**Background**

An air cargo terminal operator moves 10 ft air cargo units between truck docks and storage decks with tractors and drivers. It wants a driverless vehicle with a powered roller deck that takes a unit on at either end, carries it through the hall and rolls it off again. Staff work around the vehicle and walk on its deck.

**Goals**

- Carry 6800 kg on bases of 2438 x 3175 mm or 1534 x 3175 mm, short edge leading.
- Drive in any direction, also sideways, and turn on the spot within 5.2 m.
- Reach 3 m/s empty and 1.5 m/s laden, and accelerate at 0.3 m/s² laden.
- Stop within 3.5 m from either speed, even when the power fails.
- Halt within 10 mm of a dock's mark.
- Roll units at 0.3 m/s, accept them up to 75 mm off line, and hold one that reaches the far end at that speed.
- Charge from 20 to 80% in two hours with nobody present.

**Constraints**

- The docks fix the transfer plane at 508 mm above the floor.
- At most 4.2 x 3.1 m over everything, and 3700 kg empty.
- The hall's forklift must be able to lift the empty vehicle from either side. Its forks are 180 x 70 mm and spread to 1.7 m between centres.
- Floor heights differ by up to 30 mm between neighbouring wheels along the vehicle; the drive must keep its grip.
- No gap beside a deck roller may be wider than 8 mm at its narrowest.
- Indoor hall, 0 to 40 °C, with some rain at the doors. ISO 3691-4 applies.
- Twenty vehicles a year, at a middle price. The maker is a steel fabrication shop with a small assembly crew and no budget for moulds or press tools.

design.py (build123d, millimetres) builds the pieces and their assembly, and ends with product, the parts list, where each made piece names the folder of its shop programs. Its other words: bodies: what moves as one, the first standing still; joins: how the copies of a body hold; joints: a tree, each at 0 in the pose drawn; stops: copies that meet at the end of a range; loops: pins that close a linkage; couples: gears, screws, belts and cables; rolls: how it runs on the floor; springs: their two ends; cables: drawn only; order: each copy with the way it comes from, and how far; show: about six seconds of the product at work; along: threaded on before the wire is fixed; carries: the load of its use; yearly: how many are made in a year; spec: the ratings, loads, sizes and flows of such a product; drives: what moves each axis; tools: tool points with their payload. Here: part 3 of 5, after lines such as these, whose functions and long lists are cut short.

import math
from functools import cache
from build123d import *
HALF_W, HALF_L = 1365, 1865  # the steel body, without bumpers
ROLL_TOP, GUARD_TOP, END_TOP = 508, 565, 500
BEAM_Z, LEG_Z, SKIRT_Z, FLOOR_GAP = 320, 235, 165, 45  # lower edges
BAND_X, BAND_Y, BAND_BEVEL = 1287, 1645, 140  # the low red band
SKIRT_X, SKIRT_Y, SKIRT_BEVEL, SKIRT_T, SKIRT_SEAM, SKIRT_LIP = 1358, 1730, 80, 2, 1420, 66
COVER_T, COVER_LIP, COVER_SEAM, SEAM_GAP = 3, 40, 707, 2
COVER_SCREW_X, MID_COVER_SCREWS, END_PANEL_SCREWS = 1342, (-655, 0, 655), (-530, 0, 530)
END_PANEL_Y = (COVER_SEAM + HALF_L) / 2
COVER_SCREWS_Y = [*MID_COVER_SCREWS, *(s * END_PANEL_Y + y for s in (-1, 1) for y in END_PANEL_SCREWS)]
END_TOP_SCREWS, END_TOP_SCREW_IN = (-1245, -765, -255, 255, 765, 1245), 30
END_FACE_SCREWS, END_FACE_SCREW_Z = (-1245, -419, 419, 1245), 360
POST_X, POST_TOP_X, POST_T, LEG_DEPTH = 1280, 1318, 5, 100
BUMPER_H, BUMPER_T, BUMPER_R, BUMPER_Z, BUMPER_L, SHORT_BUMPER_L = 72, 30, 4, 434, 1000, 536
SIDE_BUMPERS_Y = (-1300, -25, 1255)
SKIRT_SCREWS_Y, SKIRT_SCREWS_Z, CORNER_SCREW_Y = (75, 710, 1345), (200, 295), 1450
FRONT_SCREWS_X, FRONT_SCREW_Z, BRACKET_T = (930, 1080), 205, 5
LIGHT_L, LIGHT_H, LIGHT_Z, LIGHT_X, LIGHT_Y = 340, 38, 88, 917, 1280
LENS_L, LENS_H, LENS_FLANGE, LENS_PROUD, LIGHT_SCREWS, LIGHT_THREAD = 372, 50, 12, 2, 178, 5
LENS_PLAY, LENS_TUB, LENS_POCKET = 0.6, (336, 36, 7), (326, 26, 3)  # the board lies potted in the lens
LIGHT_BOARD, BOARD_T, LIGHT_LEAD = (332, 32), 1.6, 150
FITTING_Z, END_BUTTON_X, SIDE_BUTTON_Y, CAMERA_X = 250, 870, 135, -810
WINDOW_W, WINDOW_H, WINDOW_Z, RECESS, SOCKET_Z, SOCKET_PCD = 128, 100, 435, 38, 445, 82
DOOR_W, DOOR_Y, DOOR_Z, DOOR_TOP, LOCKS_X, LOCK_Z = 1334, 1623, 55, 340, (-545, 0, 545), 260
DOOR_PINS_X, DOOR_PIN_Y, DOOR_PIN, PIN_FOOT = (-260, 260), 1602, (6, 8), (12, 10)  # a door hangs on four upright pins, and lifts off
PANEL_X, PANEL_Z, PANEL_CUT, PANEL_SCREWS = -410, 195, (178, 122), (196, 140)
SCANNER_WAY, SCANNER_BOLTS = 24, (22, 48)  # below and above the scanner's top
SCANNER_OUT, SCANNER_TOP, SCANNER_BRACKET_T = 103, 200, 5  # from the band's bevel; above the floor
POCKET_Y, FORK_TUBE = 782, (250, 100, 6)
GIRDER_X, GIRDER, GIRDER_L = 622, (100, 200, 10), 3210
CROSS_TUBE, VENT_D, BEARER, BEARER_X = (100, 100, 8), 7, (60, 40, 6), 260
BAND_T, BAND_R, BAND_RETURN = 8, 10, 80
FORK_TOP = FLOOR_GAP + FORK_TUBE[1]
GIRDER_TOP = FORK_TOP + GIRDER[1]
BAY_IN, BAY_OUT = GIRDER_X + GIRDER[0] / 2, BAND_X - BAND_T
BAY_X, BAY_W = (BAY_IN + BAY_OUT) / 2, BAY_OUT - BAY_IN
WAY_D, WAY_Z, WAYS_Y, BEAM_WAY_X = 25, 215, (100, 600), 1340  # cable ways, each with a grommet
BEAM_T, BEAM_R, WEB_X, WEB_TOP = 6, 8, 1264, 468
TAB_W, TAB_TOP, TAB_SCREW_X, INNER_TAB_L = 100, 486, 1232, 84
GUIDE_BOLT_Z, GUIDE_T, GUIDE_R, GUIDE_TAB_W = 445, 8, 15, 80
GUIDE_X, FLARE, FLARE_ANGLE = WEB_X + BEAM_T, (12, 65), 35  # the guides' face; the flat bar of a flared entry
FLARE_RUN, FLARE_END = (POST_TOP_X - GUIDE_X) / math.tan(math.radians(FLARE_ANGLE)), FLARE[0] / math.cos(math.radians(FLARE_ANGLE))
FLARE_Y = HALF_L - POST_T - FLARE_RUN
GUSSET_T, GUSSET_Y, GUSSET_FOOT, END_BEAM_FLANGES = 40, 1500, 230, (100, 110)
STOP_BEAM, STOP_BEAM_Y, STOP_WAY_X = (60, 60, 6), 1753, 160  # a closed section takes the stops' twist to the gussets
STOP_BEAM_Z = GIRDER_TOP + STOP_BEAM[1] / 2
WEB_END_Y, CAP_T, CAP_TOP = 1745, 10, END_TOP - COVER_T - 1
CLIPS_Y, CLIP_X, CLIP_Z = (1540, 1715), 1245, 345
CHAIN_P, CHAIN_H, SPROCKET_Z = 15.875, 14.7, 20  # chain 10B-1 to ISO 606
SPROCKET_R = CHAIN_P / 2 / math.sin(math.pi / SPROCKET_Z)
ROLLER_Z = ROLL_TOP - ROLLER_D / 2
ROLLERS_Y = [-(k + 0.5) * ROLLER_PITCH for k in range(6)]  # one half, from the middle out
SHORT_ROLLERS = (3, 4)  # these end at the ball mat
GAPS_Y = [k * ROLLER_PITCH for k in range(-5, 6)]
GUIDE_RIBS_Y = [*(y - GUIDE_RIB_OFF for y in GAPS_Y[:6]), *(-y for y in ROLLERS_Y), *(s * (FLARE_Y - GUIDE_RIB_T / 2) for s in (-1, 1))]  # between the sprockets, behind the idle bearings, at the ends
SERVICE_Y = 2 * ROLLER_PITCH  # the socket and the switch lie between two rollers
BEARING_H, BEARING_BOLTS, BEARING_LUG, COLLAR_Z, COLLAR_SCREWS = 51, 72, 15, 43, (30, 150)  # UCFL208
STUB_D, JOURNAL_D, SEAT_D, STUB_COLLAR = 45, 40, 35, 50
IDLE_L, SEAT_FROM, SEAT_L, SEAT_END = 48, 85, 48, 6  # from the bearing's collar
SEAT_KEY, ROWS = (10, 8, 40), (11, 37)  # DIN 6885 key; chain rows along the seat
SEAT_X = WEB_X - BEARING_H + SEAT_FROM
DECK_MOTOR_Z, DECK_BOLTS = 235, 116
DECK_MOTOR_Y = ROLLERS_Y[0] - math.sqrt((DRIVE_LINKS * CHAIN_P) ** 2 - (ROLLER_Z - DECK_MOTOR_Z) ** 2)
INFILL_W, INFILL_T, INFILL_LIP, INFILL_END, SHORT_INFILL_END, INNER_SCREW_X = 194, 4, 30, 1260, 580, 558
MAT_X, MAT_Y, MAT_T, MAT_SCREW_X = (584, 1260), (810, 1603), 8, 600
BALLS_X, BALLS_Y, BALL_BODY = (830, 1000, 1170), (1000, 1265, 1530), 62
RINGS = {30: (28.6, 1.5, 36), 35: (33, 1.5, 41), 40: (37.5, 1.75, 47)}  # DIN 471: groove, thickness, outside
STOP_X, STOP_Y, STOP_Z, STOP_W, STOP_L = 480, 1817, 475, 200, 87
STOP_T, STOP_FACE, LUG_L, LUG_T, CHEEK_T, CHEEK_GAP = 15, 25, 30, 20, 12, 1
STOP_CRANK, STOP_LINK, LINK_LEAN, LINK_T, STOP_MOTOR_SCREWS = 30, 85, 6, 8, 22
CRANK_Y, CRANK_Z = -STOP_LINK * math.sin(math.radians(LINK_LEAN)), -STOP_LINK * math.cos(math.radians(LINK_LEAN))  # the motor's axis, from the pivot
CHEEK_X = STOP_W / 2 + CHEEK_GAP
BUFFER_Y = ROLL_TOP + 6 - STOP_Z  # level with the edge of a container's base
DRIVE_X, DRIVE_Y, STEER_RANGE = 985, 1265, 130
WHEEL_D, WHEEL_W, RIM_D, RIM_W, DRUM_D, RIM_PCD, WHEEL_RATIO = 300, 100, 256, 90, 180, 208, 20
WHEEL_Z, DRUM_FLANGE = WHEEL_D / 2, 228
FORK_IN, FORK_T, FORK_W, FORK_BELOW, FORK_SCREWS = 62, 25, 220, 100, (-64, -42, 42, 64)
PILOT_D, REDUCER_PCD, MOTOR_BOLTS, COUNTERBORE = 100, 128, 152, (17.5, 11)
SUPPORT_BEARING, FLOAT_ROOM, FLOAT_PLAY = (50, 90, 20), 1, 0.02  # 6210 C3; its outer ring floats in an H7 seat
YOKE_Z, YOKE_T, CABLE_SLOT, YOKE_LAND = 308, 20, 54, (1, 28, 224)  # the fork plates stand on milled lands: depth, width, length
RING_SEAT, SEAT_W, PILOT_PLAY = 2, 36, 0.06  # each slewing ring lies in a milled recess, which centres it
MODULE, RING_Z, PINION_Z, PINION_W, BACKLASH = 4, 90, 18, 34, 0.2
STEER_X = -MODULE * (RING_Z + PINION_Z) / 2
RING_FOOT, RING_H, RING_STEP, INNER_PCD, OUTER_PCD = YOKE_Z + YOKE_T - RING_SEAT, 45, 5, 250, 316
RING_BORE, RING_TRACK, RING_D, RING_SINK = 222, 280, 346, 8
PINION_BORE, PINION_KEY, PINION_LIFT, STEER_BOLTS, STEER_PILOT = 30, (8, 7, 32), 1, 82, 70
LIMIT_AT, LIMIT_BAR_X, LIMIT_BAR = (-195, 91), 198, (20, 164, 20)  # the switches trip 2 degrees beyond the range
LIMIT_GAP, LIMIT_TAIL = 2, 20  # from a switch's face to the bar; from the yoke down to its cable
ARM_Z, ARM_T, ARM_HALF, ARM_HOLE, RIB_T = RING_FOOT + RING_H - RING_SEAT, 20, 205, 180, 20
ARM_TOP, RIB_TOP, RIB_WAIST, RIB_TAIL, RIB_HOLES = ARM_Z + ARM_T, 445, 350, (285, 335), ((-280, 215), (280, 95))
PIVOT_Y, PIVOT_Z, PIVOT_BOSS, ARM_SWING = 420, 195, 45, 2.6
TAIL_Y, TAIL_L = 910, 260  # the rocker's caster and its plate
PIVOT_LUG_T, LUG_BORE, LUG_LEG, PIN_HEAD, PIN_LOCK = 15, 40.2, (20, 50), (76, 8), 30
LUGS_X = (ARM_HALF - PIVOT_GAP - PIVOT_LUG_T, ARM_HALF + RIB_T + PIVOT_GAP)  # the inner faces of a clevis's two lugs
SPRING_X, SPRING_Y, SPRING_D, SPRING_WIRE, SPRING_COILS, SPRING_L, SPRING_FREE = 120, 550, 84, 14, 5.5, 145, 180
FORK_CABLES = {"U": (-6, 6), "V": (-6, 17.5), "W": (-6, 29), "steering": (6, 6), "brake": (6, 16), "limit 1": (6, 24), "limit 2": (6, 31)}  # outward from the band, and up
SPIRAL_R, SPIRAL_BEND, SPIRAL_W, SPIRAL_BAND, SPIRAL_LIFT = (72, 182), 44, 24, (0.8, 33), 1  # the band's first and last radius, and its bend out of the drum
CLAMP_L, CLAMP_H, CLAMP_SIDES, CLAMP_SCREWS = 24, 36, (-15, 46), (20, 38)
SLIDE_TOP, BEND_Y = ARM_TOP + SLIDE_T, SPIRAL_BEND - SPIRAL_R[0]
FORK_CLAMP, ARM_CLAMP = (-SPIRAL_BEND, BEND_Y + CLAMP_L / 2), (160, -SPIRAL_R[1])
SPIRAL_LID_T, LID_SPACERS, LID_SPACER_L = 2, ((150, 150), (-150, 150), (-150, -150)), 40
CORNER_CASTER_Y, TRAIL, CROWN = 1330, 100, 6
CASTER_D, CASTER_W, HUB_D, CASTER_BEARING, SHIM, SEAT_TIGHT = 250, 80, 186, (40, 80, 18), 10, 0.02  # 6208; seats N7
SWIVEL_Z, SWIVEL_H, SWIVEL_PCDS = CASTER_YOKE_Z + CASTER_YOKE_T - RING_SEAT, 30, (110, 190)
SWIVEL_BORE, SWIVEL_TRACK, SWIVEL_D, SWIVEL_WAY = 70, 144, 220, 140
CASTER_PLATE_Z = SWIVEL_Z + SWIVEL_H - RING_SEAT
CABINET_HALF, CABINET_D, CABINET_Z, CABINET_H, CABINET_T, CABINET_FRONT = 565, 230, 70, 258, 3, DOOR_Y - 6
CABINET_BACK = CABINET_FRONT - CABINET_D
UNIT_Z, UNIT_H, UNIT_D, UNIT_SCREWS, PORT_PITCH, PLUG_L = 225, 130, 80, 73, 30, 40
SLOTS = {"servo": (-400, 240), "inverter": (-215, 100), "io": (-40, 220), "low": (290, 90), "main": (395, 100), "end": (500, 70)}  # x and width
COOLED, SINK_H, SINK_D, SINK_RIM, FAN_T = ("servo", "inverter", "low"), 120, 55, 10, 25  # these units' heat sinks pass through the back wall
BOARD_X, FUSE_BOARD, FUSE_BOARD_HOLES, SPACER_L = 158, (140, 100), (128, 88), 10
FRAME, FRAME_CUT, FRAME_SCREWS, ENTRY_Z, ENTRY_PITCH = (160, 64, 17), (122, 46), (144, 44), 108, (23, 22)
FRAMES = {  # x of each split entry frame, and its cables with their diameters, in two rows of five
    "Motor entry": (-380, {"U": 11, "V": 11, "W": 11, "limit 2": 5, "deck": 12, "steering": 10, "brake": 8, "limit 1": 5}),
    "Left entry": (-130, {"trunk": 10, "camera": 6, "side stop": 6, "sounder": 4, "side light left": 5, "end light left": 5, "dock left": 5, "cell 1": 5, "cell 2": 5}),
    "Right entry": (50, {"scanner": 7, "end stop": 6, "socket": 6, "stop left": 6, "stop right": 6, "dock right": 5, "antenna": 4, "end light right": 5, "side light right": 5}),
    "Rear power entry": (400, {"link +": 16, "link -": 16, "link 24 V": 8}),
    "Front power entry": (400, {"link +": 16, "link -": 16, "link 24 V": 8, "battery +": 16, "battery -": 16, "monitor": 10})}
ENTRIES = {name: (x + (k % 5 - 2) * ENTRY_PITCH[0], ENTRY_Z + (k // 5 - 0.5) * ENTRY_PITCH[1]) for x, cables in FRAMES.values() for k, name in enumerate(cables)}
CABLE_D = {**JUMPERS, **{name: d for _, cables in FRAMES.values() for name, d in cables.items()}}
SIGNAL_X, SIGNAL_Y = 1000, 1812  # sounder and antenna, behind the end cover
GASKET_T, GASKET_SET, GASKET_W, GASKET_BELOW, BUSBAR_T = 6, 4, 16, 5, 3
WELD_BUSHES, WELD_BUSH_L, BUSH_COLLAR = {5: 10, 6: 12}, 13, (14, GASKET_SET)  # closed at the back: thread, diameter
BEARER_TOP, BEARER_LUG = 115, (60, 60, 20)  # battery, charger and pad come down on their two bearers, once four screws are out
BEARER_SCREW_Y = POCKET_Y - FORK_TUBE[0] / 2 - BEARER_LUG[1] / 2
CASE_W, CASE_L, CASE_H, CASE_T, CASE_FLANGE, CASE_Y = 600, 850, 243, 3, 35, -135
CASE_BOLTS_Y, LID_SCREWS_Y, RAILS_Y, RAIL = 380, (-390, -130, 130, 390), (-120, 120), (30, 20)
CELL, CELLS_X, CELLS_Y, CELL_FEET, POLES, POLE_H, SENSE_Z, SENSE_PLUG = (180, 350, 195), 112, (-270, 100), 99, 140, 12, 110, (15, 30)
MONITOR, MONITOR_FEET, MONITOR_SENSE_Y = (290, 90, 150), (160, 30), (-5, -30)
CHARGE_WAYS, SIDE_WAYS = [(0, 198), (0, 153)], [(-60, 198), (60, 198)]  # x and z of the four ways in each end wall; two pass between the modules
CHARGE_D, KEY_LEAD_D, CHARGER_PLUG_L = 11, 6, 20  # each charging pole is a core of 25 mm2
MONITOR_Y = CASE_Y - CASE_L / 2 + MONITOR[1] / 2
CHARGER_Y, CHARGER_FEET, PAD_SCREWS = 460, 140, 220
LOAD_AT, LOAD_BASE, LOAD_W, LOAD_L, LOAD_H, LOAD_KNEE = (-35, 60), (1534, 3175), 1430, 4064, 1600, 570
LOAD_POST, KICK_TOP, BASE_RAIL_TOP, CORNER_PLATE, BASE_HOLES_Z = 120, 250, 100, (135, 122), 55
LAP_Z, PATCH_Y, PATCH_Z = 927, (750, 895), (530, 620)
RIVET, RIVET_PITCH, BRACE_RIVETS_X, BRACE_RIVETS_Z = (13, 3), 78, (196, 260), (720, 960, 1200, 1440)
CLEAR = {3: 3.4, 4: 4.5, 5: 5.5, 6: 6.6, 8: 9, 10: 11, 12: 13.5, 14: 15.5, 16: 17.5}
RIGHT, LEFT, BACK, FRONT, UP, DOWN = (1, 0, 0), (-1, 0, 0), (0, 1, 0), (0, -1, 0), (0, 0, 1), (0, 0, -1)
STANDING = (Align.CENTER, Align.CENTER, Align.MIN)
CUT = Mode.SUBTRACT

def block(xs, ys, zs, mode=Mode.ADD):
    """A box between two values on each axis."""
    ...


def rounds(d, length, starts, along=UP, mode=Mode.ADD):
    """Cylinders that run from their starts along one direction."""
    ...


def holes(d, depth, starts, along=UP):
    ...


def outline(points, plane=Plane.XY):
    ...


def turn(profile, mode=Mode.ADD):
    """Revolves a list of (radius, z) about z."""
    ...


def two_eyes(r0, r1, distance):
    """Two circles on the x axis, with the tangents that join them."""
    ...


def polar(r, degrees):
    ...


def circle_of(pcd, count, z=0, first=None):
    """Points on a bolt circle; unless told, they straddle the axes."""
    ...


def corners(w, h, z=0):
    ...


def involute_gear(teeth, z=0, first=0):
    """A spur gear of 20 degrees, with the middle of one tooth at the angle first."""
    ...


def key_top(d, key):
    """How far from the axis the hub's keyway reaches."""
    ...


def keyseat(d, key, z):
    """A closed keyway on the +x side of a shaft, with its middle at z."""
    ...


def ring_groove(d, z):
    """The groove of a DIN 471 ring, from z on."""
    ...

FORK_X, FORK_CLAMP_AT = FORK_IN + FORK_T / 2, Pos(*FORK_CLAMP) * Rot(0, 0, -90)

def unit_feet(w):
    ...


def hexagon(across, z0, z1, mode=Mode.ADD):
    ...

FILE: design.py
@cache
def make_circlip(d):
    groove, t, outside = RINGS[d]
    with BuildPart() as p:
        with BuildSketch():
            Circle(outside / 2)
            Circle(groove / 2, mode=CUT)
            Rectangle(outside, 3, align=(Align.MAX, Align.CENTER), mode=CUT)
        extrude(amount=t)
    return p.part


@cache
def make_key(size):
    with BuildPart() as p:
        with BuildSketch():
            SlotOverall(size[2], size[0])
        extrude(amount=size[1])
    return p.part


PANEL_NUTS = {"Button nut": (22, 1.5, 30, 6), "Switch nut": (22, 1.5, 30, 6), "Signal nut": (22, 1.5, 30, 6), "Camera nut": (50, 1.5, 60, 6), "Photocell nut": (18, 1, 24, 4), "Gland nut": (25, 1.5, 32, 6)}


@cache
def make_panel_nut(name):
    d, _, across, high = PANEL_NUTS[name]
    with BuildPart() as p:
        hexagon(across, 0, high)
        Hole(d / 2)
    return p.part


def track(r, z0, z1, play=0.0):
    """The row of balls that ties two rings together, as a ridge (or, with play, its groove) on the radius r."""
    mid, half = (z0 + z1) / 2, (z1 - z0) / 5 + play
    return [(r + play, z0), (r + play, mid - half), (r + 4 + play, mid - half), (r + 4 + play, mid + half), (r + play, mid + half), (r + play, z1)]


@cache
def make_inner_ring(size):
    bore, d, w = size
    with BuildPart() as p:
        turn([(bore / 2, 0), *track((bore + d) / 4 - 4, 0, w), (bore / 2, w)])
    return p.part


@cache
def make_outer_ring(size):
    bore, d, w = size
    with BuildPart() as p:
        turn([(d / 2, 0), *track((bore + d) / 4 - 4, 0, w, 0.05), (d / 2, w)])
    return p.part


@cache
def make_flange_housing():
    """UCFL208; it stands on z = 0."""
    with BuildPart() as p:
        with BuildSketch():
            for angle in (0, 180):
                add(two_eyes(50, 15.5, BEARING_BOLTS), rotation=angle)
        extrude(amount=BEARING_LUG)
        rounds(92, 36, [(0, 0, 0)])
        turn([(0, 0), *track(26.5, 0, 36, 0.05), (0, 36)], CUT)
        holes(16, BEARING_LUG, [(s * BEARING_BOLTS, 0, 0) for s in (-1, 1)])
    return p.part


@cache
def make_bearing_insert():
    with BuildPart() as p:
        turn([(JOURNAL_D / 2, 2), (26.5, 2), *track(26.5, 0, 36)[1:-1], (26.5, BEARING_H), (JOURNAL_D / 2, BEARING_H)])
        for angle in COLLAR_SCREWS:
            holes(8, 27, [(0, 0, COLLAR_Z)], polar(1, angle))
    return p.part


def sprocket(rows):
    with BuildPart() as p:
        Cylinder(SPROCKET_R - CHAIN_H / 2 - 0.05, SEAT_L, align=STANDING)
        for z in rows:
            with BuildSketch(Plane.XY.offset(z)):
                Circle(SPROCKET_R + 3.7)
                with PolarLocations(SPROCKET_R + 1.6, SPROCKET_Z):
                    Circle(6.7, mode=CUT)
            extrude(amount=4.5, both=True)
        Hole(SEAT_D / 2)
        block((0, key_top(SEAT_D, SEAT_KEY)), (-SEAT_KEY[0] / 2, SEAT_KEY[0] / 2), (0, SEAT_L), CUT)
    return p.part


@cache
def make_double_sprocket():
    return sprocket(ROWS)


@cache
def make_drive_sprocket():
    return sprocket(ROWS[:1])


@cache
def make_chain(links):
    # A loop over two equal sprockets. Its rollers are drawn only between them
    span = links * CHAIN_P
    straight = [(k * CHAIN_P, s * SPROCKET_R) for k in range(1, links) for s in (-1, 1)]
    wraps = [(x + polar(SPROCKET_R, a + 360 * k / SPROCKET_Z)[0], polar(SPROCKET_R, a + 360 * k / SPROCKET_Z)[1]) for x, a in ((0, 90), (span, -90)) for k in range(SPROCKET_Z // 2 + 1)]
    with BuildPart() as p:
        with BuildSketch(Plane.XY.offset(4.8), Plane.XY.offset(-8.2)):
            with Locations((span / 2, 0)):
                SlotCenterToCenter(span, 2 * SPROCKET_R + 10)
                SlotCenterToCenter(span, 2 * SPROCKET_R - 10, mode=CUT)
            with Locations(*straight, *wraps):
                Circle(CHAIN_H / 2)
        extrude(amount=3.4)
        rounds(9.8, 9.6, [(x, y, -4.8) for x, y in straight[2:-2]])
    return p.part


def tyre(d, bore, w, crown=0):
    """A polyurethane tread, cast on a film of bonding primer."""
    with BuildPart() as p:
        with BuildSketch(Plane.XZ):
            with BuildLine():
                sides = Polyline((d / 2 - crown, 6), (bore / 2 + 0.025, 0), (bore / 2 + 0.025, w), (d / 2 - crown, w - 6))
                if crown:
                    ThreePointArc(sides @ 1, (d / 2, w / 2), sides @ 0)
                else:
                    Line(sides @ 1, sides @ 0)
            make_face()
        revolve(axis=Axis.Z)
    return p.part


@cache
def make_drive_tyre():
    return tyre(WHEEL_D, RIM_D, WHEEL_W)


@cache
def make_caster_tyre():
    """Crowned, so that it scrubs little when the caster swings round."""
    return tyre(CASTER_D, HUB_D, CASTER_W, CROWN)


def inner_race(bore, d, h):
    return [(bore / 2, 0), *track(d / 2, 0, h)[:-1], (d / 2, h - RING_STEP), (bore / 2, h - RING_STEP)]


@cache
def make_swivel_inner():
    with BuildPart() as p:
        turn(inner_race(SWIVEL_BORE, SWIVEL_TRACK, SWIVEL_H))
        holes(CLEAR[12], SWIVEL_H, circle_of(SWIVEL_PCDS[0], 4))
    return p.part


@cache
def make_swivel_outer():
    with BuildPart() as p:
        rounds(SWIVEL_D, SWIVEL_H - RING_STEP, [(0, 0, RING_STEP)])
        turn([(0, 0), *track(SWIVEL_TRACK / 2, 0, SWIVEL_H, 0.05), (0, SWIVEL_H)], CUT)
        holes(12, SWIVEL_H, circle_of(SWIVEL_PCDS[1], 4))
    return p.part


@cache
def make_slewing_inner():
    with BuildPart() as p:
        turn(inner_race(RING_BORE, RING_TRACK, RING_H))
        holes(10, RING_H, circle_of(INNER_PCD, 8))
    return p.part


@cache
def make_slewing_gear():
    with BuildPart() as p:
        extrude(involute_gear(RING_Z, RING_STEP), amount=RING_SEAT + PINION_LIFT + PINION_W - RING_STEP, dir=UP)
        rounds(RING_D, RING_H - RING_STEP, [(0, 0, RING_STEP)])
        turn([(0, 0), *track(RING_TRACK / 2, 0, RING_H, 0.05), (0, RING_H)], CUT)
        holes(10, RING_H, circle_of(OUTER_PCD, 8))
    return p.part


# Bought drives, each with its mounting face on z = 0

RIM_SEAT = WHEEL_W / 2 - RIM_W - FORK_IN  # where the rim meets the drum's flange


@cache
def make_reducer_spindle():
    with BuildPart() as p:
        turn([(PILOT_D / 2 - 0.02, 8), (PILOT_D / 2 - 0.02, 0), (75, 0), *track(75, -57, -12)[-2::-1], *track(17, -57, 8, 0.05)])
        holes(10, 22, circle_of(REDUCER_PCD, 6), DOWN)
    return p.part


@cache
def make_reducer_drum():
    """The ring gear and planet stages; its stub runs in the support bearing."""
    r, stub, shoulder = DRUM_D / 2 - 0.025, SUPPORT_BEARING[0] / 2 + 0.01, -2 * FORK_IN - 1
    with BuildPart() as p:
        turn([(0, -92), (17.5, -92), (17.5, -58), (75.05, -58), *track(75, -57, -12, 0.05)[1:], (r, -12), (r, RIM_SEAT), (DRUM_FLANGE / 2, RIM_SEAT), (DRUM_FLANGE / 2, RIM_SEAT - 12),
              (28, RIM_SEAT - 12), (28, shoulder), (stub, shoulder), (stub, shoulder - 20), (stub - 1, shoulder - 21), (0, shoulder - 21)])
        holes(CLEAR[10], 12, circle_of(RIM_PCD, 6, RIM_SEAT), DOWN)
    return p.part


@cache
def make_sun_shaft():
    with BuildPart() as p:
        turn([(0, -90), (17, -90), *track(17, -57, 8)[1:], (11, 8), (11, -30), (0, -30)])
        block((0, 13.8), (-3, 3), (-30, 8), CUT)
    return p.part


MOTOR_L, BRAKE_L, ENCODER_L = 163, 33, 20


@cache
def make_traction_stator():
    with BuildPart() as p:
        with BuildSketch():
            RectangleRounded(190, 190, 19)
        extrude(amount=12)
        turn([(0, -4), (PILOT_D / 2 - 0.02, -4), (PILOT_D / 2 - 0.02, 0), (90, 0), *[(r, z + dz) for z in range(24, 100, 16) for r, dz in ((90, 0), (84, 0), (84, 8), (90, 8))], (90, MOTOR_L), (0, MOTOR_L)])
        block((-55, 55), (60, 140), (MOTOR_L - 60, MOTOR_L))  # terminal box
        turn([(0, -4), (15.05, -4), (15.05, 20), (55, 20), (55, 143), (15.05, 143), (15.05, MOTOR_L), (0, MOTOR_L)], CUT)
        holes(CLEAR[10], 12, corners(MOTOR_BOLTS, MOTOR_BOLTS))
    return p.part


@cache
def make_traction_rotor():
    nose, tail = 8 - FORK_T, MOTOR_L + BRAKE_L + 10
    with BuildPart() as p:
        turn([(0, nose - 36), (10.99, nose - 36), (10.99, nose), (15, nose), (15, 20.05), (22, 20.05), (22, 28), (54.2, 28), (54.2, 135), (22, 135), (22, 142.95), (15, 142.95), (15, tail), (0, tail)])
        block((0, 13.5), (-3, 3), (nose - 33, nose - 3))  # its key
    return p.part


@cache
def make_traction_brake():
    with BuildPart() as p:
        turn([(15.5, 0), (70, 0), (70, 8), (64, 8), (64, 12), (70, 12), (70, BRAKE_L), (15.5, BRAKE_L)])
    return p.part


@cache
def make_traction_encoder():
    with BuildPart() as p:
        turn([(15.5, 0), (29, 0), (29, ENCODER_L - 2), (27, ENCODER_L), (0, ENCODER_L), (0, 11), (15.5, 11)])
    return p.part


def output_shaft(r, play=0.0):
    """The part of a gearmotor's shaft that runs inside its case, below z = 0."""
    return [(0, -40 - play), *track(r, -40 - play, play, play)]


@cache
def make_steering_gearmotor():
    with BuildPart() as p:
        with BuildSketch():
            RectangleRounded(100, 100, 9)
        extrude(amount=-10)
        turn([(0, 5), (STEER_PILOT / 2 - 0.02, 5), (STEER_PILOT / 2 - 0.02, 0), (45, 0), (45, -112), (0, -112)])
        with BuildSketch(Plane.XY.offset(-112)):
            Rectangle(80, 80)
            chamfer(vertices(), 12)
        extrude(amount=-113)
        rounds(70, 25, [(0, 0, -225)], DOWN)  # encoder and brake
        block((30, 62), (-14, 14), (-200, -170))  # plug
        turn([*output_shaft(19, 0.05), (19.05, 5), (0, 5)], CUT)
        holes(CLEAR[8], 10, corners(STEER_BOLTS, STEER_BOLTS), DOWN)
    return p.part


@cache
def make_steering_shaft():
    seat, r = YOKE_T + PINION_LIFT, PINION_BORE / 2 - 0.01
    with BuildPart() as p:
        turn([*output_shaft(19), (19, seat), (r, seat), (r, seat + PINION_W + 3.5), (r - 1, seat + PINION_W + 4.5), (0, seat + PINION_W + 4.5)])
        ring_groove(PINION_BORE, seat + PINION_W)
        keyseat(PINION_BORE, PINION_KEY, seat + PINION_W / 2)
    return p.part


@cache
def make_deck_gearmotor():
    with BuildPart() as p:
        with BuildSketch():
            RectangleRounded(150, 150, 17)
        extrude(amount=-14)
        rounds(120, 16, [(0, 0, -14)], DOWN)
        with BuildSketch(Plane.XY.offset(-30)):
            RectangleRounded(160, 180, 30)
        extrude(amount=-140)
        with BuildSketch(Plane.XY.offset(-170)):
            Circle(78)
            with PolarLocations(80, 24):
                Rectangle(16, 4)
        extrude(amount=-200)
        turn([(0, -370), (90, -370), (90, -470), (72, -490), (0, -490)])  # brake and fan cowl
        block((60, 125), (-50, 50), (-330, -220))  # terminal box
        turn([*output_shaft(21, 0.05), (0, 0.05)], CUT)
        holes(10, 14, corners(DECK_BOLTS, DECK_BOLTS), DOWN)
    return p.part


@cache
def make_deck_shaft():
    seat, r = SEAT_X - BAY_OUT, SEAT_D / 2 - 0.01
    with BuildPart() as p:
        turn([*output_shaft(21), (21, seat), (r, seat), (r, seat + SEAT_L + 4), (r - 1, seat + SEAT_L + 5), (0, seat + SEAT_L + 5)])
        ring_groove(SEAT_D, seat + SEAT_L)
        keyseat(SEAT_D, SEAT_KEY, seat + SEAT_L / 2)
    return p.part


STOP_MOTOR_L = 150


@cache
def make_stop_gearmotor():
    with BuildPart() as p:
        with BuildSketch():
            RectangleRounded(56, 56, 6)
        extrude(amount=-8)
        turn([(0, 3), (12, 3), (12, 0), (24, 0), (24, -62), (22, -62), (22, -STOP_MOTOR_L), (0, -STOP_MOTOR_L)])
        turn([*output_shaft(7.5, 0.05), (7.55, 3), (0, 3)], CUT)
        holes(CLEAR[5], 8, corners(2 * STOP_MOTOR_SCREWS, 2 * STOP_MOTOR_SCREWS), DOWN)
    return p.part


@cache
def make_stop_shaft():
    seat = CHEEK_T + CHEEK_GAP
    with BuildPart() as p:
        turn([*output_shaft(7.5), (7.5, seat), (5.99, seat), (5.99, seat + LUG_T - 1.5), (5.5, seat + LUG_T - 1), (0, seat + LUG_T - 1)])
        block((5, 7), (-6, 6), (seat + 1, seat + LUG_T), CUT)  # the flat
    return p.part


# Bought fittings. Each has z = 0 on the panel's face, and looks along z.

def dome(r, z0, z1):
    """A cap of radius r that rises from z0 to z1."""
    with BuildSketch(Plane.XZ) as sketch:
        with Locations((0, z0)):
            Ellipse(r, z1 - z0)
            Rectangle(r, z1 - z0, align=(Align.MIN, Align.MIN), mode=Mode.INTERSECT)
    revolve(sketch.sketch, Axis.Z)


@cache
def make_button_collar():
    with BuildPart() as p:
        turn([(0, -45), (11, -45), (11, 0), (46, 0), (46, 5), (44, 7), (8, 7), (8, -10), (0, -10)])
    return p.part


@cache
def make_stop_button():
    with BuildPart() as p:
        turn([(0, -4), (8, -4), (8, 12), (44, 12), (44, 17), (0, 17)])
        dome(44, 17, HALF_W + BUMPER_T - SKIRT_X)
    return p.part


@cache
def make_camera():
    with BuildPart() as p:
        turn([(0, -40), (25, -40), (25, 0), (46, 0), (46, 6), (41, 10), (36, 10), (36, 7), (0, 7)])
        dome(34, 7, 28)
        holes(22, 6, [(0, 0, 30)], DOWN)  # the lens
    return p.part


@cache
def make_socket_flange():
    with BuildPart() as p:
        turn([(0, -28), (25, -28), (25, 0), (52, 0), (52, 6), (50, 8), (0, 8)])
        holes(CLEAR[4], 8, circle_of(SOCKET_PCD, 4))
    return p.part


@cache
def make_socket_cap():
    with BuildPart() as p:
        turn([(0, 8), (26, 8), (26, 19), (23, 22), (14, 22), (14, 19), (0, 19)])
    return p.part


@cache
def make_rotary_switch():
    with BuildPart() as p:
        turn([(0, -32), (11, -32), (11, 0), (30, 0), (30, 6), (20, 10), (0, 10)])
        block((-6, 6), (-26, 26), (6, 28))
    return p.part


@cache
def make_door_lock():
    seat = CABINET_FRONT - DOOR_Y
    with BuildPart() as p:
        turn([(0, seat - 8), (3, seat - 8), (3, seat), (6, seat), (6, 0), (15, 0), (15, 3), (12, 6), (0, 6)])
        block((-4, 4), (-4, 4), (1, 6), CUT)
    return p.part


@cache
def make_panel_frame():
    with BuildPart() as p:
        with BuildSketch():
            RectangleRounded(214, 158, 4)
        extrude(amount=10)
        block((-88, 88), (-60, 60), (-40, 0))
        block((-77, 77), (-48, 52), (8, 10), CUT)
        holes(4, 8, corners(*PANEL_SCREWS))
    return p.part


@cache
def make_panel_screen():
    with BuildPart() as p:
        block((-77, 77), (-48, 52), (8, 9.5))
    return p.part


@cache
def make_scanner():
    """It hangs upside down below z = 0 and looks along -y."""
    with BuildPart() as p:
        with BuildSketch():
            RectangleRounded(102, 92, 10)
        extrude(amount=-42)
        turn([(0, -42), (36, -42), (44, -52), (49, -68), (51, -100), (57, -103), (57, -112), (53, -115), (0, -115)])
        rounds(16, 14, [(0, 46, -SCANNER_WAY)], BACK)  # plug
        holes(6, 12, [(x, 0, 0) for x in (-25, 25)], DOWN)
    return p.part


@cache
def make_dock_sensor():
    """It stands on z = 0 and looks along -y."""
    with BuildPart() as p:
        block((-15, 15), (-24, 24), (0, 20))
        rounds(14, 3, [(0, -24, 10)], FRONT)
        holes(4, 10, [(0, y, 0) for y in (-12, 12)])
    return p.part


@cache
def make_photocell():
    with BuildPart() as p:
        turn([(0, -45), (9, -45), (9, 0), (13, 0), (13, 2), (11, 4), (0, 4)])
    return p.part


LIMIT_REACH = ARM_Z - LIMIT_BAR[2] - LIMIT_GAP - YOKE_Z


@cache
def make_limit_switch():
    """An inductive M12 barrel; its lock nut bears on z = 0."""
    with BuildPart() as p:
        rounds(12, LIMIT_REACH + LIMIT_TAIL, [(0, 0, -LIMIT_REACH)])
        hexagon(17, 0, 4)
    return p.part


@cache
def make_sounder():
    with BuildPart() as p:
        turn([(0, -30), (11, -30), (11, 0), (22, 0), (22, 12), (20, 14), (0, 14)])
        holes(3, 3, circle_of(24, 8, 14), DOWN)
    return p.part


@cache
def make_antenna():
    with BuildPart() as p:
        turn([(0, -30), (11, -30), (11, 0), (28, 0), (28, 6), (0, 6)])
        dome(28, 6, 16)
    return p.part


@cache
def make_cable_clamp():
    """Holds one end of a drive unit's spiral. Band and cables run along x, and y looks at the steering axis."""
    t, h = SPIRAL_BAND
    with BuildPart() as p:
        block((-CLAMP_L / 2, CLAMP_L / 2), CLAMP_SIDES, (0, CLAMP_H))
        block((-CLAMP_L / 2, CLAMP_L / 2), (-t / 2, t / 2), (SPIRAL_LIFT, SPIRAL_LIFT + h), CUT)
        holes(CLEAR[6], CLAMP_H, [(0, y, 0) for y in CLAMP_SCREWS])
        for name, (out, z) in FORK_CABLES.items():
            holes(CABLE_D[name], CLAMP_L, [(-CLAMP_L / 2, -out, z)], RIGHT)
    return p.part


@cache
def make_hexagon_spacer(length):
    with BuildPart() as p:
        hexagon(10, 0, length)
        rounds(6, 12, [(0, 0, 0)], DOWN)
        holes(6, 16, [(0, 0, length)], DOWN)
    return p.part

@cache
def make_cable_clip():
    """Stuck on the web of a side beam, it carries a dock sensor's cable."""
    reach = WEB_X - CLIP_X
    with BuildPart() as p:
        Box(20, 20, 3, align=STANDING)
        Box(8, 12, reach + 6, align=STANDING)
        holes(CABLE_D["dock left"], 8, [(-4, 0, reach)], RIGHT)
    return p.part


def grommet(wall):
    """It lines a cable way from z = 0 down."""
    r = WAY_D / 2
    with BuildPart() as p:
        turn([(r - 2, 2), (r + 3, 2), (r + 3, 0), (r, 0), (r, -wall), (r + 3, -wall), (r + 3, -wall - 1), (r, -wall - 2), (r - 2, -wall - 2)])
    return p.part


@cache
def make_beam_grommet():
    return grommet(BEAM_T)


@cache
def make_band_grommet():
    return grommet(BAND_T)


@cache
def make_girder_grommet():
    return grommet(GIRDER[2])


@cache
def make_ball_unit():
    high = ROLL_TOP - TAB_TOP - MAT_T
    with BuildPart() as p:
        turn([(0, -30), (BALL_BODY / 2 - 5, -30), (BALL_BODY / 2, -25), (BALL_BODY / 2, 0), (40, 0), (40, 2), (19, high - 7), (0, high - 7)])
        with Locations((0, 0, high - 19)):
            Sphere(19)
    return p.part


# Bought controls and supply

UNITS = {  # slot, cabinets (0 at the front), and the leads in its sockets, row by row from the top
    "Safe IO module": ("io", (0, 1), ["servo bus", "inverter bus", "panel", "io supply", "safety bus", "computer bus", "contactors", "trunk", "camera", "side stop", "scanner", "end stop", "monitor", "relays",
                                      "sounder", "dock left", "dock right", "socket", "antenna", "stop bus", "side light left", "end light left", "cell 1", "cell 2", "end light right", "side light right"]),
    "Main fuse": ("end", (0,), ["fused +", "fused -", "battery +", "battery -"]),
    "Safety controller": ("end", (1,), ["safety bus", "safety supply"]),
    "Servo drive": ("servo", (0, 1), ["U", "V", "W", "steering", "brake", "servo +", "servo -", "limit 1", "limit 2", "servo bus"]),
    "Deck inverter": ("inverter", (0, 1), ["deck", "inverter bus", "inverter supply"]),
    "DC converter": ("low", (0,), ["converter supply", "link 24 V", "io supply", "board supply"]),
    "Navigation computer": ("low", (1,), ["computer bus", "computer supply"]),
    "Contactor pair": ("main", (0,), ["servo +", "servo -", "link +", "fused +", "fused -", "link -", "inverter supply", "converter supply", "contactors"]),
    "Link fuse block": ("main", (1,), ["servo +", "servo -", "link +", "safety supply", "link 24 V", "link -", "inverter supply", "io supply", "computer supply", "board supply"])}


def ports(name):
    """Where each lead's socket lies on a unit's front."""
    slot, _, leads = UNITS[name]
    columns = (SLOTS[slot][1] - 10) // PORT_PITCH
    return {lead: ((k % columns - (columns - 1) / 2) * PORT_PITCH, (1.5 - k // columns) * PORT_PITCH) for k, lead in enumerate(leads)}


@cache
def make_unit(name):
    """A unit that seals on the cabinet's back wall. Each keyed socket on its front is drawn with its plug in it."""
    slot = UNITS[name][0]
    w = SLOTS[slot][1]
    with BuildPart() as p:
        Box(w, 2 * UNIT_SCREWS + 16, 3, align=STANDING)
        Box(w, UNIT_H, UNIT_D, align=STANDING)
        holes(CLEAR[5], 3, unit_feet(w))
        for lead, (x, y) in ports(name).items():
            plug = max(CABLE_D[lead] + 10, 15)
            rounds(plug + 3, 10, [(x, y, UNIT_D)])
            rounds(plug, PLUG_L, [(x, y, UNIT_D)])
            block((x - 1.5, x + 1.5), (y, y + plug / 2 + 1), (UNIT_D, UNIT_D + 20))  # the key
        if slot in COOLED:
            with BuildSketch():
                with GridLocations(9, 1, (w - 2 * SINK_RIM - 3) // 9 + 1, 1):
                    Rectangle(3, SINK_H)
            extrude(amount=-SINK_D)
        if slot == "servo":  # its fan blows on the fins
            with BuildSketch(Plane.XY.offset(-SINK_D)):
                RectangleRounded(SINK_H, SINK_H, 6)
                Circle(SINK_H / 2 - 3, mode=CUT)
                Circle(22)
                with PolarLocations(SINK_H / 3, 7):
                    Rectangle(SINK_H / 3, 12)
            extrude(amount=-FAN_T)
    return p.part


@cache
def make_entry_frame(name):
    """It comes apart, and each cable has a slit grommet in it, so that leads go in and out with their plugs on."""
    x0, cables = FRAMES[name]
    with BuildPart() as p:
        with BuildSketch():
            RectangleRounded(*FRAME[:2], 5)
            for lead, d in cables.items():
                with Locations((ENTRIES[lead][0] - x0, ENTRIES[lead][1] - ENTRY_Z)):
                    Circle(d / 2, mode=CUT)
        extrude(amount=FRAME[2])
        holes(CLEAR[5], FRAME[2], corners(*FRAME_SCREWS))
    return p.part


@cache
def make_board_spacer():
    with BuildPart() as p:
        hexagon(5.5, 0, SPACER_L)
        rounds(3, 4, [(0, 0, 0)], DOWN)
        holes(3, 7, [(0, 0, SPACER_L)], DOWN)
    return p.part


@cache
def make_battery_module():
    with BuildPart() as p:
        Box(*CELL, align=STANDING)
        Box(2 * CELL_FEET + 18, 2 * RAILS_Y[1] + 30, 6, align=STANDING)
        holes(CLEAR[6], 6, corners(2 * CELL_FEET, 2 * RAILS_Y[1]))
        rounds(22, POLE_H, [(0, s * POLES, CELL[2]) for s in (-1, 1)])
        holes(8, POLE_H, [(0, s * POLES, CELL[2]) for s in (-1, 1)])
        rounds(*SENSE_PLUG, [(CELL[0] / 2, 0, SENSE_Z)], RIGHT)  # its cells' voltages and temperatures
    return p.part


@cache
def make_cable_lug():
    with BuildPart() as p:
        with BuildSketch():
            with Locations((0, -8)):
                SlotCenterToCenter(16, 22, rotation=90)
            Circle(CLEAR[8] / 2, mode=CUT)
        extrude(amount=3)
        rounds(16, 25, [(0, -20, 0)], FRONT)
    return p.part


@cache
def make_battery_monitor():
    """Its front face seals on the case's wall, and four plugs stand outside."""
    (w, d, _), floor = MONITOR, BEARER_TOP + CASE_T
    with BuildPart() as p:
        Box(*MONITOR, align=STANDING)
        block((-MONITOR_FEET[0] - 10, MONITOR_FEET[0] + 10), (0, d / 2), (BUSH_COLLAR[1], BUSH_COLLAR[1] + 3))
        holes(CLEAR[5], 3, [(s * MONITOR_FEET[0], MONITOR_FEET[1], BUSH_COLLAR[1]) for s in (-1, 1)])
        rounds(25, PLUG_L, [(x, -d / 2, z - floor) for x, z in CHARGE_WAYS + SIDE_WAYS], FRONT)
        rounds(25, PLUG_L, [(x, d / 2, z - floor) for x, z in CHARGE_WAYS], BACK)
        for s in (-1, 1):
            rounds(*SENSE_PLUG, [(s * w / 2, y, RAIL[1] + SENSE_Z) for y in MONITOR_SENSE_Y], (s, 0, 0))
    return p.part


@cache
def make_gland():
    with BuildPart() as p:
        turn([(0, -12), (12.5, -12), (12.5, 0), (14, 0), (14, 20), (11, 25), (0, 25)])
        hexagon(30, 0, 5)
        holes(CHARGE_D, 37, [(0, 0, -12)])
    return p.part


@cache
def make_breather():
    with BuildPart() as p:
        turn([(0, -12), (12.5, -12), (12.5, 0), (16, 0), (16, 8), (12, 11), (0, 11)])
    return p.part


@cache
def make_charger():
    with BuildPart() as p:
        Box(2 * BEARER_X - 60, 180, 100, align=STANDING)
        Box(2 * BEARER_X + 40, 180, 4, align=STANDING)
        with BuildSketch(Plane.XY.offset(100)):
            with GridLocations(20, 1, 22, 1):
                Rectangle(4, 180)
        extrude(amount=20)
        holes(CLEAR[6], 4, corners(2 * BEARER_X, CHARGER_FEET))
        rounds(25, CHARGER_PLUG_L, [(x, -90, z - BEARER_TOP) for x, z in CHARGE_WAYS], FRONT)
    return p.part


@cache
def make_charging_pad():
    high = BEARER_TOP - BEARER[1] - FLOOR_GAP
    with BuildPart() as p:
        with BuildSketch():
            RectangleRounded(600, 280, 25)
        extrude(amount=high)
        holes(CLEAR[6], high, corners(2 * BEARER_X, PAD_SCREWS))
        holes(11, 7, corners(2 * BEARER_X, PAD_SCREWS))
    return p.part


@cache
def make_container():
    """The cargo. Origin: the middle of its underside."""
    foot, half, w, rail, frame, sunk = LOAD_BASE[1] / 2 - 45, LOAD_L / 2, LOAD_W / 2, 68, 45, 8
    post, panel, signs = foot - 10 - LOAD_POST, w - sunk, (-1, 1)

    def side_view(inset):
        right = [(foot - inset, 12 + inset), (foot - inset, rail + inset / 2), (half - inset, LOAD_KNEE + inset / 2), (half - inset, LOAD_H - inset)]
        return outline(right + [(-y, z) for y, z in right[::-1]], Plane.YZ)

    def row(a, b, pitch=RIVET_PITCH):
        count = round((b - a) / pitch)
        return [a + (b - a) * k / count for k in range(count + 1)]

    with BuildPart() as p:
        extrude(side_view(0), amount=w, both=True)
        extrude(side_view(sunk + 3), amount=panel - 3, both=True, mode=CUT)
        block((frame - w, w - frame), (frame - half, half - frame), (LOAD_H - sunk, LOAD_H), CUT)
        for s in signs:  # the panels lie sunk in a frame
            extrude(side_view(frame).moved(Location((s * w, 0, 0))), amount=sunk, both=True, mode=CUT)
            block((frame - w, w - frame), (s * half, s * (half - sunk)), (LOAD_KNEE + frame, LOAD_H - frame), CUT)
            with Locations(Plane((0, s * (foot + half) / 2, (rail + LOAD_KNEE) / 2), x_dir=RIGHT, z_dir=(0, s * (LOAD_KNEE - rail), foot - half))):
                Box(LOAD_W - 2 * frame, math.hypot(half - foot, LOAD_KNEE - rail) - 2 * frame, 2 * sunk, mode=CUT)
        for s in signs:
            for side in signs:
                block((side * panel, side * w), (s * post, s * (post + LOAD_POST)), (frame, LOAD_H - frame))  # post
                block((side * panel, side * (panel + 3)), (s * 2, s * post), (frame, KICK_TOP))  # kick strip
                block((side * panel, side * w), (0, s * post), (frame, BASE_RAIL_TOP))
                block((side * panel, side * (w + 3)), (s * (post + 25 - CORNER_PLATE[0]), s * (post + 25)), (30, CORNER_PLATE[1]))
                for point, way, along in (((side * w, s * (post + 20), 740), (side, 0, 0), BACK), ((side * (w - 20), s * half, 690), (0, s, 0), RIGHT)):
                    with BuildSketch(Plane(point, x_dir=UP, z_dir=along)) as strap:  # a pull strap
                        with Locations((0, 28 * Vector(along).cross(Vector(UP)).dot(Vector(way)))):
                            Ellipse(115, 30)
                            Ellipse(111, 26, mode=CUT)
                    extrude(strap.sketch, amount=12, both=True)
        block((panel, panel + 3), (frame - half, -post - LOAD_POST), (LAP_Z, LOAD_H - frame))  # two lapped sheets on the right side
        block((panel, panel + 3), PATCH_Y, PATCH_Z)
        with BuildSketch():
            RectangleRounded(*LOAD_BASE, 50)
        extrude(amount=12)
        holes(20, 40, [(0, 0, 0)])  # drain

        rivets = []
        for s in signs:
            on_end = [(x, half, LOAD_KNEE + frame / 2) for x in row(90 - w, w - 90)] + [(x, half - sunk, LOAD_H - frame - 15) for x in row(90 - w, w - 90)]
            on_end += [(side * (w - frame - 20), half - sunk, z) for side in signs for z in row(LOAD_KNEE + 350, LOAD_H - 120, 2 * RIVET_PITCH)]
            on_end += [(side * x, half - sunk, z) for side in signs for x in BRACE_RIVETS_X for z in BRACE_RIVETS_Z]
            on_end += [(side * x, foot, BASE_HOLES_Z) for side in signs for x in (130, 230, 330, 550, 630)]
            on_side = [(w, y, LOAD_H - frame / 2) for y in row(60 - half, half - 60, 2 * RIVET_PITCH)] + [(panel + 3, y, BASE_RAIL_TOP + 20) for y in row(150 - post, post - 150)]
            on_side += [(w, end * (post + LOAD_POST - 20), z) for end in signs for z in row(KICK_TOP, LOAD_H - 90, 2 * RIVET_PITCH)]
            rivets += [Plane((x, s * y, z), z_dir=(0, s, 0)) for x, y, z in on_end] + [Plane((s * x, y, z), z_dir=(s, 0, 0)) for x, y, z in on_side]
            holes(18, 4, [(x + k * 25, s * foot, BASE_HOLES_Z) for x in (-440, 0, 440) for k in signs], (0, -s, 0))
            holes(18, 7, [(s * (w + 3), end * y, BASE_HOLES_Z) for end in signs for y in (230, 275, 770, 815, post - 80, post - 10)], (-s, 0, 0))
        with Locations(*rivets):
            Cone(RIVET[0] / 2, RIVET[0] / 4, RIVET[1], align=STANDING)
    return p.part


# Places. AT holds the places of each piece's copies, those of the front right half first.

HALVES = (Rot(0, 0, 0), Rot(0, 0, 180))


def at(point, z=UP, x=None):
    return Plane(point, x_dir=x, z_dir=z).location


def flat(point):
    """For a piece that is drawn flat in a plane along the vehicle."""
    return at(point, RIGHT, BACK)


def on(frames, *places):
    """Each of the places in each of the frames."""
    return [frame * place for frame in frames for place in places]


def both(*places):
    return on(HALVES, *places)


def screws(points, head=UP):
    return [at(point, head) for point in points]


FLIP = Rot(180, 0, 0)
CROSS_Z = BEAM_Z - CROSS_TUBE[1] / 2
DRIVES = both(Pos(-DRIVE_X, -DRIVE_Y, 0))
WHEELS = on(DRIVES, flat((0, 0, WHEEL_Z)))
PIVOT_PINS = on(DRIVES, *[at((s * LUGS_X[0], PIVOT_Y, PIVOT_Z), (s, 0, 0), BACK) for s in (-1, 1)])
CLAMPS = on(DRIVES, Pos(0, 0, SLIDE_TOP) * FORK_CLAMP_AT, Pos(*ARM_CLAMP, SLIDE_TOP))
SPIRAL_LID_Z = ARM_TOP + LID_SPACER_L
STEERING = on(DRIVES, Pos(STEER_X, 0, YOKE_Z))
CASTERS = [Pos(s * x, s * y, 0) for s in (1, -1) for x, y in ((BAY_X, -CORNER_CASTER_Y), (-DRIVE_X, TAIL_Y - DRIVE_Y))]  # in a corner, then on a rocker
CASTER_AXLES = on(CASTERS, flat((0, TRAIL, CASTER_D / 2)))
CASTER_WHEELS = on(CASTER_AXLES, Pos(0, 0, -CASTER_W - SHIM / 2), Pos(0, 0, SHIM / 2))
DRIVEN_ENDS = [at((WEB_X, y, ROLLER_Z), LEFT, BACK) for y in ROLLERS_Y]
IDLE_ENDS = [at((-GIRDER_X if k in SHORT_ROLLERS else -WEB_X, y, ROLLER_Z), RIGHT, BACK) for k, y in enumerate(ROLLERS_Y)]
ROLLER_ENDS = both(*[end for pair in zip(DRIVEN_ENDS, IDLE_ENDS) for end in pair])
SHOULDER = Pos(0, 0, BEARING_H) * FLIP
DECK_MOTOR = flat((BAY_OUT, DECK_MOTOR_Y, DECK_MOTOR_Z))
SEATS = [*on(DRIVEN_ENDS, SHOULDER * Pos(0, 0, SEAT_FROM)), DECK_MOTOR * Pos(0, 0, SEAT_X - BAY_OUT)]
STOPS = [(s, half * Pos(s * STOP_X, -STOP_Y, STOP_Z)) for half in HALVES for s in (-1, 1)]  # each motor lies on the side -s
SET_SCREW_WAY = (0, 1, 1)
LIGHTS = both(*[place for s in (-1, 1) for place in (at((s * LIGHT_X, BAND_T - BAND_Y, LIGHT_Z), FRONT, LEFT if s > 0 else RIGHT), at((s * BAY_OUT, -LIGHT_Y, LIGHT_Z), (s, 0, 0), BACK))])
BEVEL = at((BAND_X - BAND_BEVEL / 2, BAND_BEVEL / 2 - BAND_Y, SCANNER_TOP), UP, (1, 1, 0))
BUTTONS = both(at((END_BUTTON_X, -SKIRT_Y, FITTING_Z), FRONT), at((SKIRT_X, SIDE_BUTTON_Y, FITTING_Z), RIGHT))
CAMERA = at((CAMERA_X, -SKIRT_Y, FITTING_Z), FRONT)
SOCKET = flat((HALF_W, -SERVICE_Y, SOCKET_Z))
RECESS_AT = flat((HALF_W - COVER_T, SERVICE_Y, WINDOW_Z))
PANEL = HALVES[1] * at((PANEL_X, -DOOR_Y, PANEL_Z), FRONT, RIGHT)
DOCK_X, DOCK_Y = (POST_X + HALF_W - COVER_T) / 2, LEG_DEPTH / 2 - HALF_L
PHOTOCELLS_Y, INFILL_TOP = (GAPS_Y[4], GAPS_Y[0]), TAB_TOP + INFILL_T
WALL_Y = -CABINET_BACK - CABINET_T  # the inner face of the front cabinet's back
WALL = at((0, WALL_Y, 0), FRONT, RIGHT)
BOARD_AT = WALL * Pos(BOARD_X, UNIT_Z, 0)
FRAME_HALVES = {name: (0,) if name.startswith("Front") else (1,) if name.startswith("Rear") else (0, 1) for name in FRAMES}
CELL_Z = BEARER_TOP + CASE_T + RAIL[1]
POLE_Z = CELL_Z + CELL[2] + POLE_H
CASE = Pos(0, CASE_Y, 0)
MODULES = [Pos(s * CELLS_X, y, CELL_Z) * half for s, half in zip((1, -1), HALVES) for y in CELLS_Y]
CASE_WAYS = on([CASE], *screws([(x, CASE_L / 2 + CASE_T, z) for x, z in CHARGE_WAYS + SIDE_WAYS], BACK))
LID_Z = BEARER_TOP + CASE_H + GASKET_SET
MONITOR_AT = [(s * MONITOR_FEET[0], MONITOR_Y + MONITOR_FEET[1], BEARER_TOP + CASE_T + BUSH_COLLAR[1]) for s in (-1, 1)]
SIGNALS = both(*[at((s * SIGNAL_X, -SIGNAL_Y, GIRDER_TOP - BEAM_T), DOWN) for s in (-1, 1)])


def on_stop(inward, y=0, z=0, thick=0, turned=0):
    """A flat piece on the motor's side of each stop, from inward to inward + thick off its middle."""
    return [stop * flat((-s * (inward + thick * (s > 0)), y, z)) * Rot(0, 0, turned) for s, stop in STOPS]


STOP_BUFFERS = [stop * at((0, BUFFER_Y, STOP_FACE - STOP_T), DOWN, RIGHT) for _, stop in STOPS]
STOP_MOTORS = [stop * at((-s * (CHEEK_X + CHEEK_T), CRANK_Y, CRANK_Z), (s, 0, 0), BACK) for s, stop in STOPS]

AT = {
    "Fork tube": both(Pos(0, -POCKET_Y, FORK_TOP - FORK_TUBE[1] / 2)),
    "Bearer lug": both(*[Pos(s * BEARER_X, -BEARER_SCREW_Y, BEARER_TOP) for s in (-1, 1)]),
    "Girder": both(Pos(GIRDER_X, 0, GIRDER_TOP - GIRDER[1] / 2)),
    "Cross tube": both(Pos(0, -POCKET_Y, CROSS_Z)),
    "Outrigger": both(Pos(BAY_X, -POCKET_Y, CROSS_Z), Pos(BAY_X, 0, CROSS_Z)),
    "Side plate": both(Pos(BAND_X, 0, FLOOR_GAP)),
    "Scanner corner": both(Pos(BAND_X, -BAND_Y, FLOOR_GAP)),
    "Drive corner": both(Pos(-BAND_X, -BAND_Y, FLOOR_GAP)),
    "Caster plate": both(Pos(BAY_X, -CORNER_CASTER_Y, CASTER_PLATE_Z)),
    "Pivot lug": on(DRIVES, *[flat((x, PIVOT_Y, PIVOT_Z)) for x in (*[-x - PIVOT_LUG_T for x in LUGS_X], *LUGS_X)]),
    "Spring base": on(DRIVES, Pos(0, SPRING_Y, FORK_TOP)),
    "Bolt post": on(DRIVES, Pos(0, SPRING_Y, FORK_TOP)),
    "Side bracket": both(*[at((BAND_X, s * y, sum(SKIRT_SCREWS_Z) / 2), RIGHT, UP) for s in (-1, 1) for y in (*SKIRT_SCREWS_Y, CORNER_SCREW_Y)]),
    "Front bracket": both(*[at((s * sum(FRONT_SCREWS_X) / 2, -BAND_Y, FRONT_SCREW_Z), FRONT, RIGHT) for s in (-1, 1)]),
    "Side beam": both(Pos(WEB_X, 0, BEAM_Z)),
    "Deck carrier": both(Pos(GIRDER_X, 0, GIRDER_TOP)),
    "End beam": both(Pos(0, COVER_T - HALF_L, END_TOP - COVER_T)),
    "Stop beam": both(Pos(0, -STOP_BEAM_Y, STOP_BEAM_Z)),
    "Beam gusset": both(*[flat((x, ROLLERS_Y[-1], ROLLER_Z)) for x in (-BAY_IN - GUSSET_T, BAY_IN)]),
    "Corner cap": both(*[Pos(GUIDE_X, s * (FLARE_Y + FLARE_RUN / 2), CAP_TOP) for s in (-1, 1)]),
    "Guide flare": both(*[at(((GUIDE_X + POST_TOP_X + FLARE_END) / 2, s * (FLARE_Y + FLARE_RUN / 2), CAP_TOP + FLARE[1] / 2), (0, 0, -s), (*polar(1, s * (90 - FLARE_ANGLE)), 0)) for s in (-1, 1)]),
    "Guide rib": both(*[at((GUIDE_X, y, BEAM_Z + BEAM_T), FRONT, RIGHT) for y in GUIDE_RIBS_Y]),
    "Right post": both(Pos(POST_X, -HALF_L, LEG_Z)),
    "Left post": both(Pos(-POST_X, -HALF_L, LEG_Z)),

    "Outer cover": both(*[Pos(HALF_W, s * END_PANEL_Y, GUARD_TOP) for s in (-1, 1)]),
    "Middle cover": both(Pos(HALF_W, 0, GUARD_TOP)),
    "Switch recess": both(RECESS_AT),
    "End cover": both(Pos(0, -HALF_L, END_TOP)),
    "Cover screw": both(*screws([(COVER_SCREW_X, y, GUARD_TOP) for y in COVER_SCREWS_Y] + [(x, END_TOP_SCREW_IN - HALF_L, END_TOP) for x in END_TOP_SCREWS]),
                        *screws([(x, -HALF_L, END_FACE_SCREW_Z) for x in END_FACE_SCREWS], FRONT)),
    "Bumper": both(*[flat((HALF_W, y, BUMPER_Z)) for y in SIDE_BUMPERS_Y], *[at((s * ((BUMPER_L + SHORT_BUMPER_L) / 2 + SEAM_GAP), -HALF_L, BUMPER_Z), FRONT, RIGHT) for s in (-1, 1)]),
    "Short bumper": both(at((0, -HALF_L, BUMPER_Z), FRONT, RIGHT)),
    "Side skirt": both(Pos(SKIRT_X, -SKIRT_SEAM / 2, SKIRT_Z)),
    "Button skirt": both(Pos(SKIRT_X, SKIRT_SEAM / 2, SKIRT_Z)),
    "Scanner skirt": both(Pos(SKIRT_X, -SKIRT_Y, SKIRT_Z)),
    "Camera skirt": both(Pos(-SKIRT_X, -SKIRT_Y, SKIRT_Z)),
    "Skirt screw": both(*screws([(SKIRT_X, s * y, z) for s in (-1, 1) for y in (*SKIRT_SCREWS_Y, CORNER_SCREW_Y) for z in SKIRT_SCREWS_Z], RIGHT),
                        *screws([(s * x, -SKIRT_Y, FRONT_SCREW_Z) for s in (-1, 1) for x in FRONT_SCREWS_X], FRONT)),
    "Door": [Pos(0, -DOOR_Y, DOOR_Z)],
    "Panel door": [HALVES[1] * Pos(0, -DOOR_Y, DOOR_Z)],
    "Door hook": both(*[Pos(x, -DOOR_PIN_Y, CABINET_Z + CABINET_T + PIN_FOOT[1]) for x in DOOR_PINS_X]),
    "Door gasket": both(at((0, SKIRT_T - DOOR_Y, CABINET_Z + (CABINET_H - GASKET_BELOW) / 2), BACK, RIGHT)),
    "Door lock": both(*screws([(x, -DOOR_Y, LOCK_Z) for x in LOCKS_X], FRONT)),
    "Lock bush": both(*screws([(x, -CABINET_FRONT, LOCK_Z) for x in LOCKS_X], FRONT)),
    "Door pin": both(*screws([(x, -DOOR_PIN_Y, CABINET_Z + z) for z in (CABINET_T, CABINET_H) for x in DOOR_PINS_X])),
    "Panel frame": [PANEL], "Panel screen": [PANEL],
    "Panel screw": on([PANEL], *screws(corners(*PANEL_SCREWS, -SKIRT_T), DOWN)),
    "Light lens": LIGHTS,
    "Light board": on(LIGHTS, Pos(0, 0, LENS_TUB[2] - LENS_FLANGE - BOARD_T)),
    "Light potting": on(LIGHTS, Pos(0, 0, LENS_TUB[2] - LENS_FLANGE)),
    "Light screw": on(LIGHTS, *screws([(s * LIGHT_SCREWS, 0, -LENS_FLANGE) for s in (-1, 1)], DOWN)),
    "Scanner bracket": both(BEVEL),
    "Scanner": both(BEVEL * Pos(0, -SCANNER_OUT, 0)),
    "Scanner screw": on(both(BEVEL), *screws([(x, -SCANNER_OUT, SCANNER_BRACKET_T) for x in (-25, 25)])),
    "Bracket bolt": on(both(BEVEL), *screws([(s * SCANNER_BOLTS[0], -SCANNER_BRACKET_T, SCANNER_BOLTS[1]) for s in (-1, 1)], FRONT)),
    "Button collar": BUTTONS, "Stop button": BUTTONS,
    "Button nut": on(BUTTONS, Pos(0, 0, -SKIRT_T) * FLIP),
    "Camera": both(CAMERA),
    "Camera nut": both(CAMERA * Pos(0, 0, -SKIRT_T) * FLIP),
    "Socket flange": both(SOCKET), "Socket cap": both(SOCKET),
    "Socket screw": on(both(SOCKET), *screws(circle_of(SOCKET_PCD, 4, 8))),
    "Socket nut": on(both(SOCKET), *screws(circle_of(SOCKET_PCD, 4, -COVER_T), DOWN)),
    "Rotary switch": both(RECESS_AT * Pos(0, 0, COVER_T - RECESS)),
    "Switch nut": both(RECESS_AT * Pos(0, 0, -RECESS) * FLIP),
    "Dock sensor": both(*[Pos(s * DOCK_X, DOCK_Y, LEG_Z + POST_T) for s in (-1, 1)]),
    "Sensor screw": both(*screws([(s * DOCK_X, DOCK_Y + y, LEG_Z) for s in (-1, 1) for y in (-12, 12)], DOWN)),
    "Sounder": SIGNALS[::2], "Antenna": SIGNALS[1::2],
    "Signal nut": on(SIGNALS, Pos(0, 0, -BEAM_T) * FLIP),
    "Cable clip": both(*[at((WEB_X, s * y, CLIP_Z), LEFT, BACK) for s in (-1, 1) for y in CLIPS_Y]),
    "Beam grommet": both(*screws([(BEAM_WAY_X, s * WAYS_Y[1], BEAM_Z + BEAM_T) for s in (-1, 1)]),
                         *[at((s * STOP_WAY_X, side * STOP_BEAM[0] / 2 - STOP_BEAM_Y, STOP_BEAM_Z), (0, side, 0)) for s in (-1, 1) for side in (-1, 1)]),
    "Band grommet": both(*screws([(BAND_X, SIDE_BUTTON_Y, FITTING_Z), *[(BAND_X, s * WAYS_Y[1], WAY_Z) for s in (-1, 1)]], RIGHT),
                         *screws([(x, -BAND_Y, FITTING_Z) for x in (END_BUTTON_X, CAMERA_X)], FRONT), BEVEL * at((0, 0, -SCANNER_WAY), FRONT)),
    "Girder grommet": both(*[at((GIRDER_X + side * GIRDER[0] / 2, s * y, WAY_Z), (side, 0, 0)) for side in (-1, 1) for s in (-1, 1) for y in WAYS_Y]),

    "Guide rail": both(Pos(GUIDE_X, 0, GUARD_TOP - COVER_T)),
    "Guide bolt": both(*screws([(GUIDE_X + GUIDE_T, y, GUIDE_BOLT_Z) for y in GAPS_Y], RIGHT)),
    "Guide nut": both(*screws([(WEB_X, y, GUIDE_BOLT_Z) for y in GAPS_Y], LEFT)),
    "Roller tube": both(*[flat((0, y, ROLLER_Z)) for k, y in enumerate(ROLLERS_Y) if k not in SHORT_ROLLERS]),
    "Short roller tube": both(*[flat(((WEB_X - GIRDER_X) / 2, ROLLERS_Y[k], ROLLER_Z)) for k in SHORT_ROLLERS]),
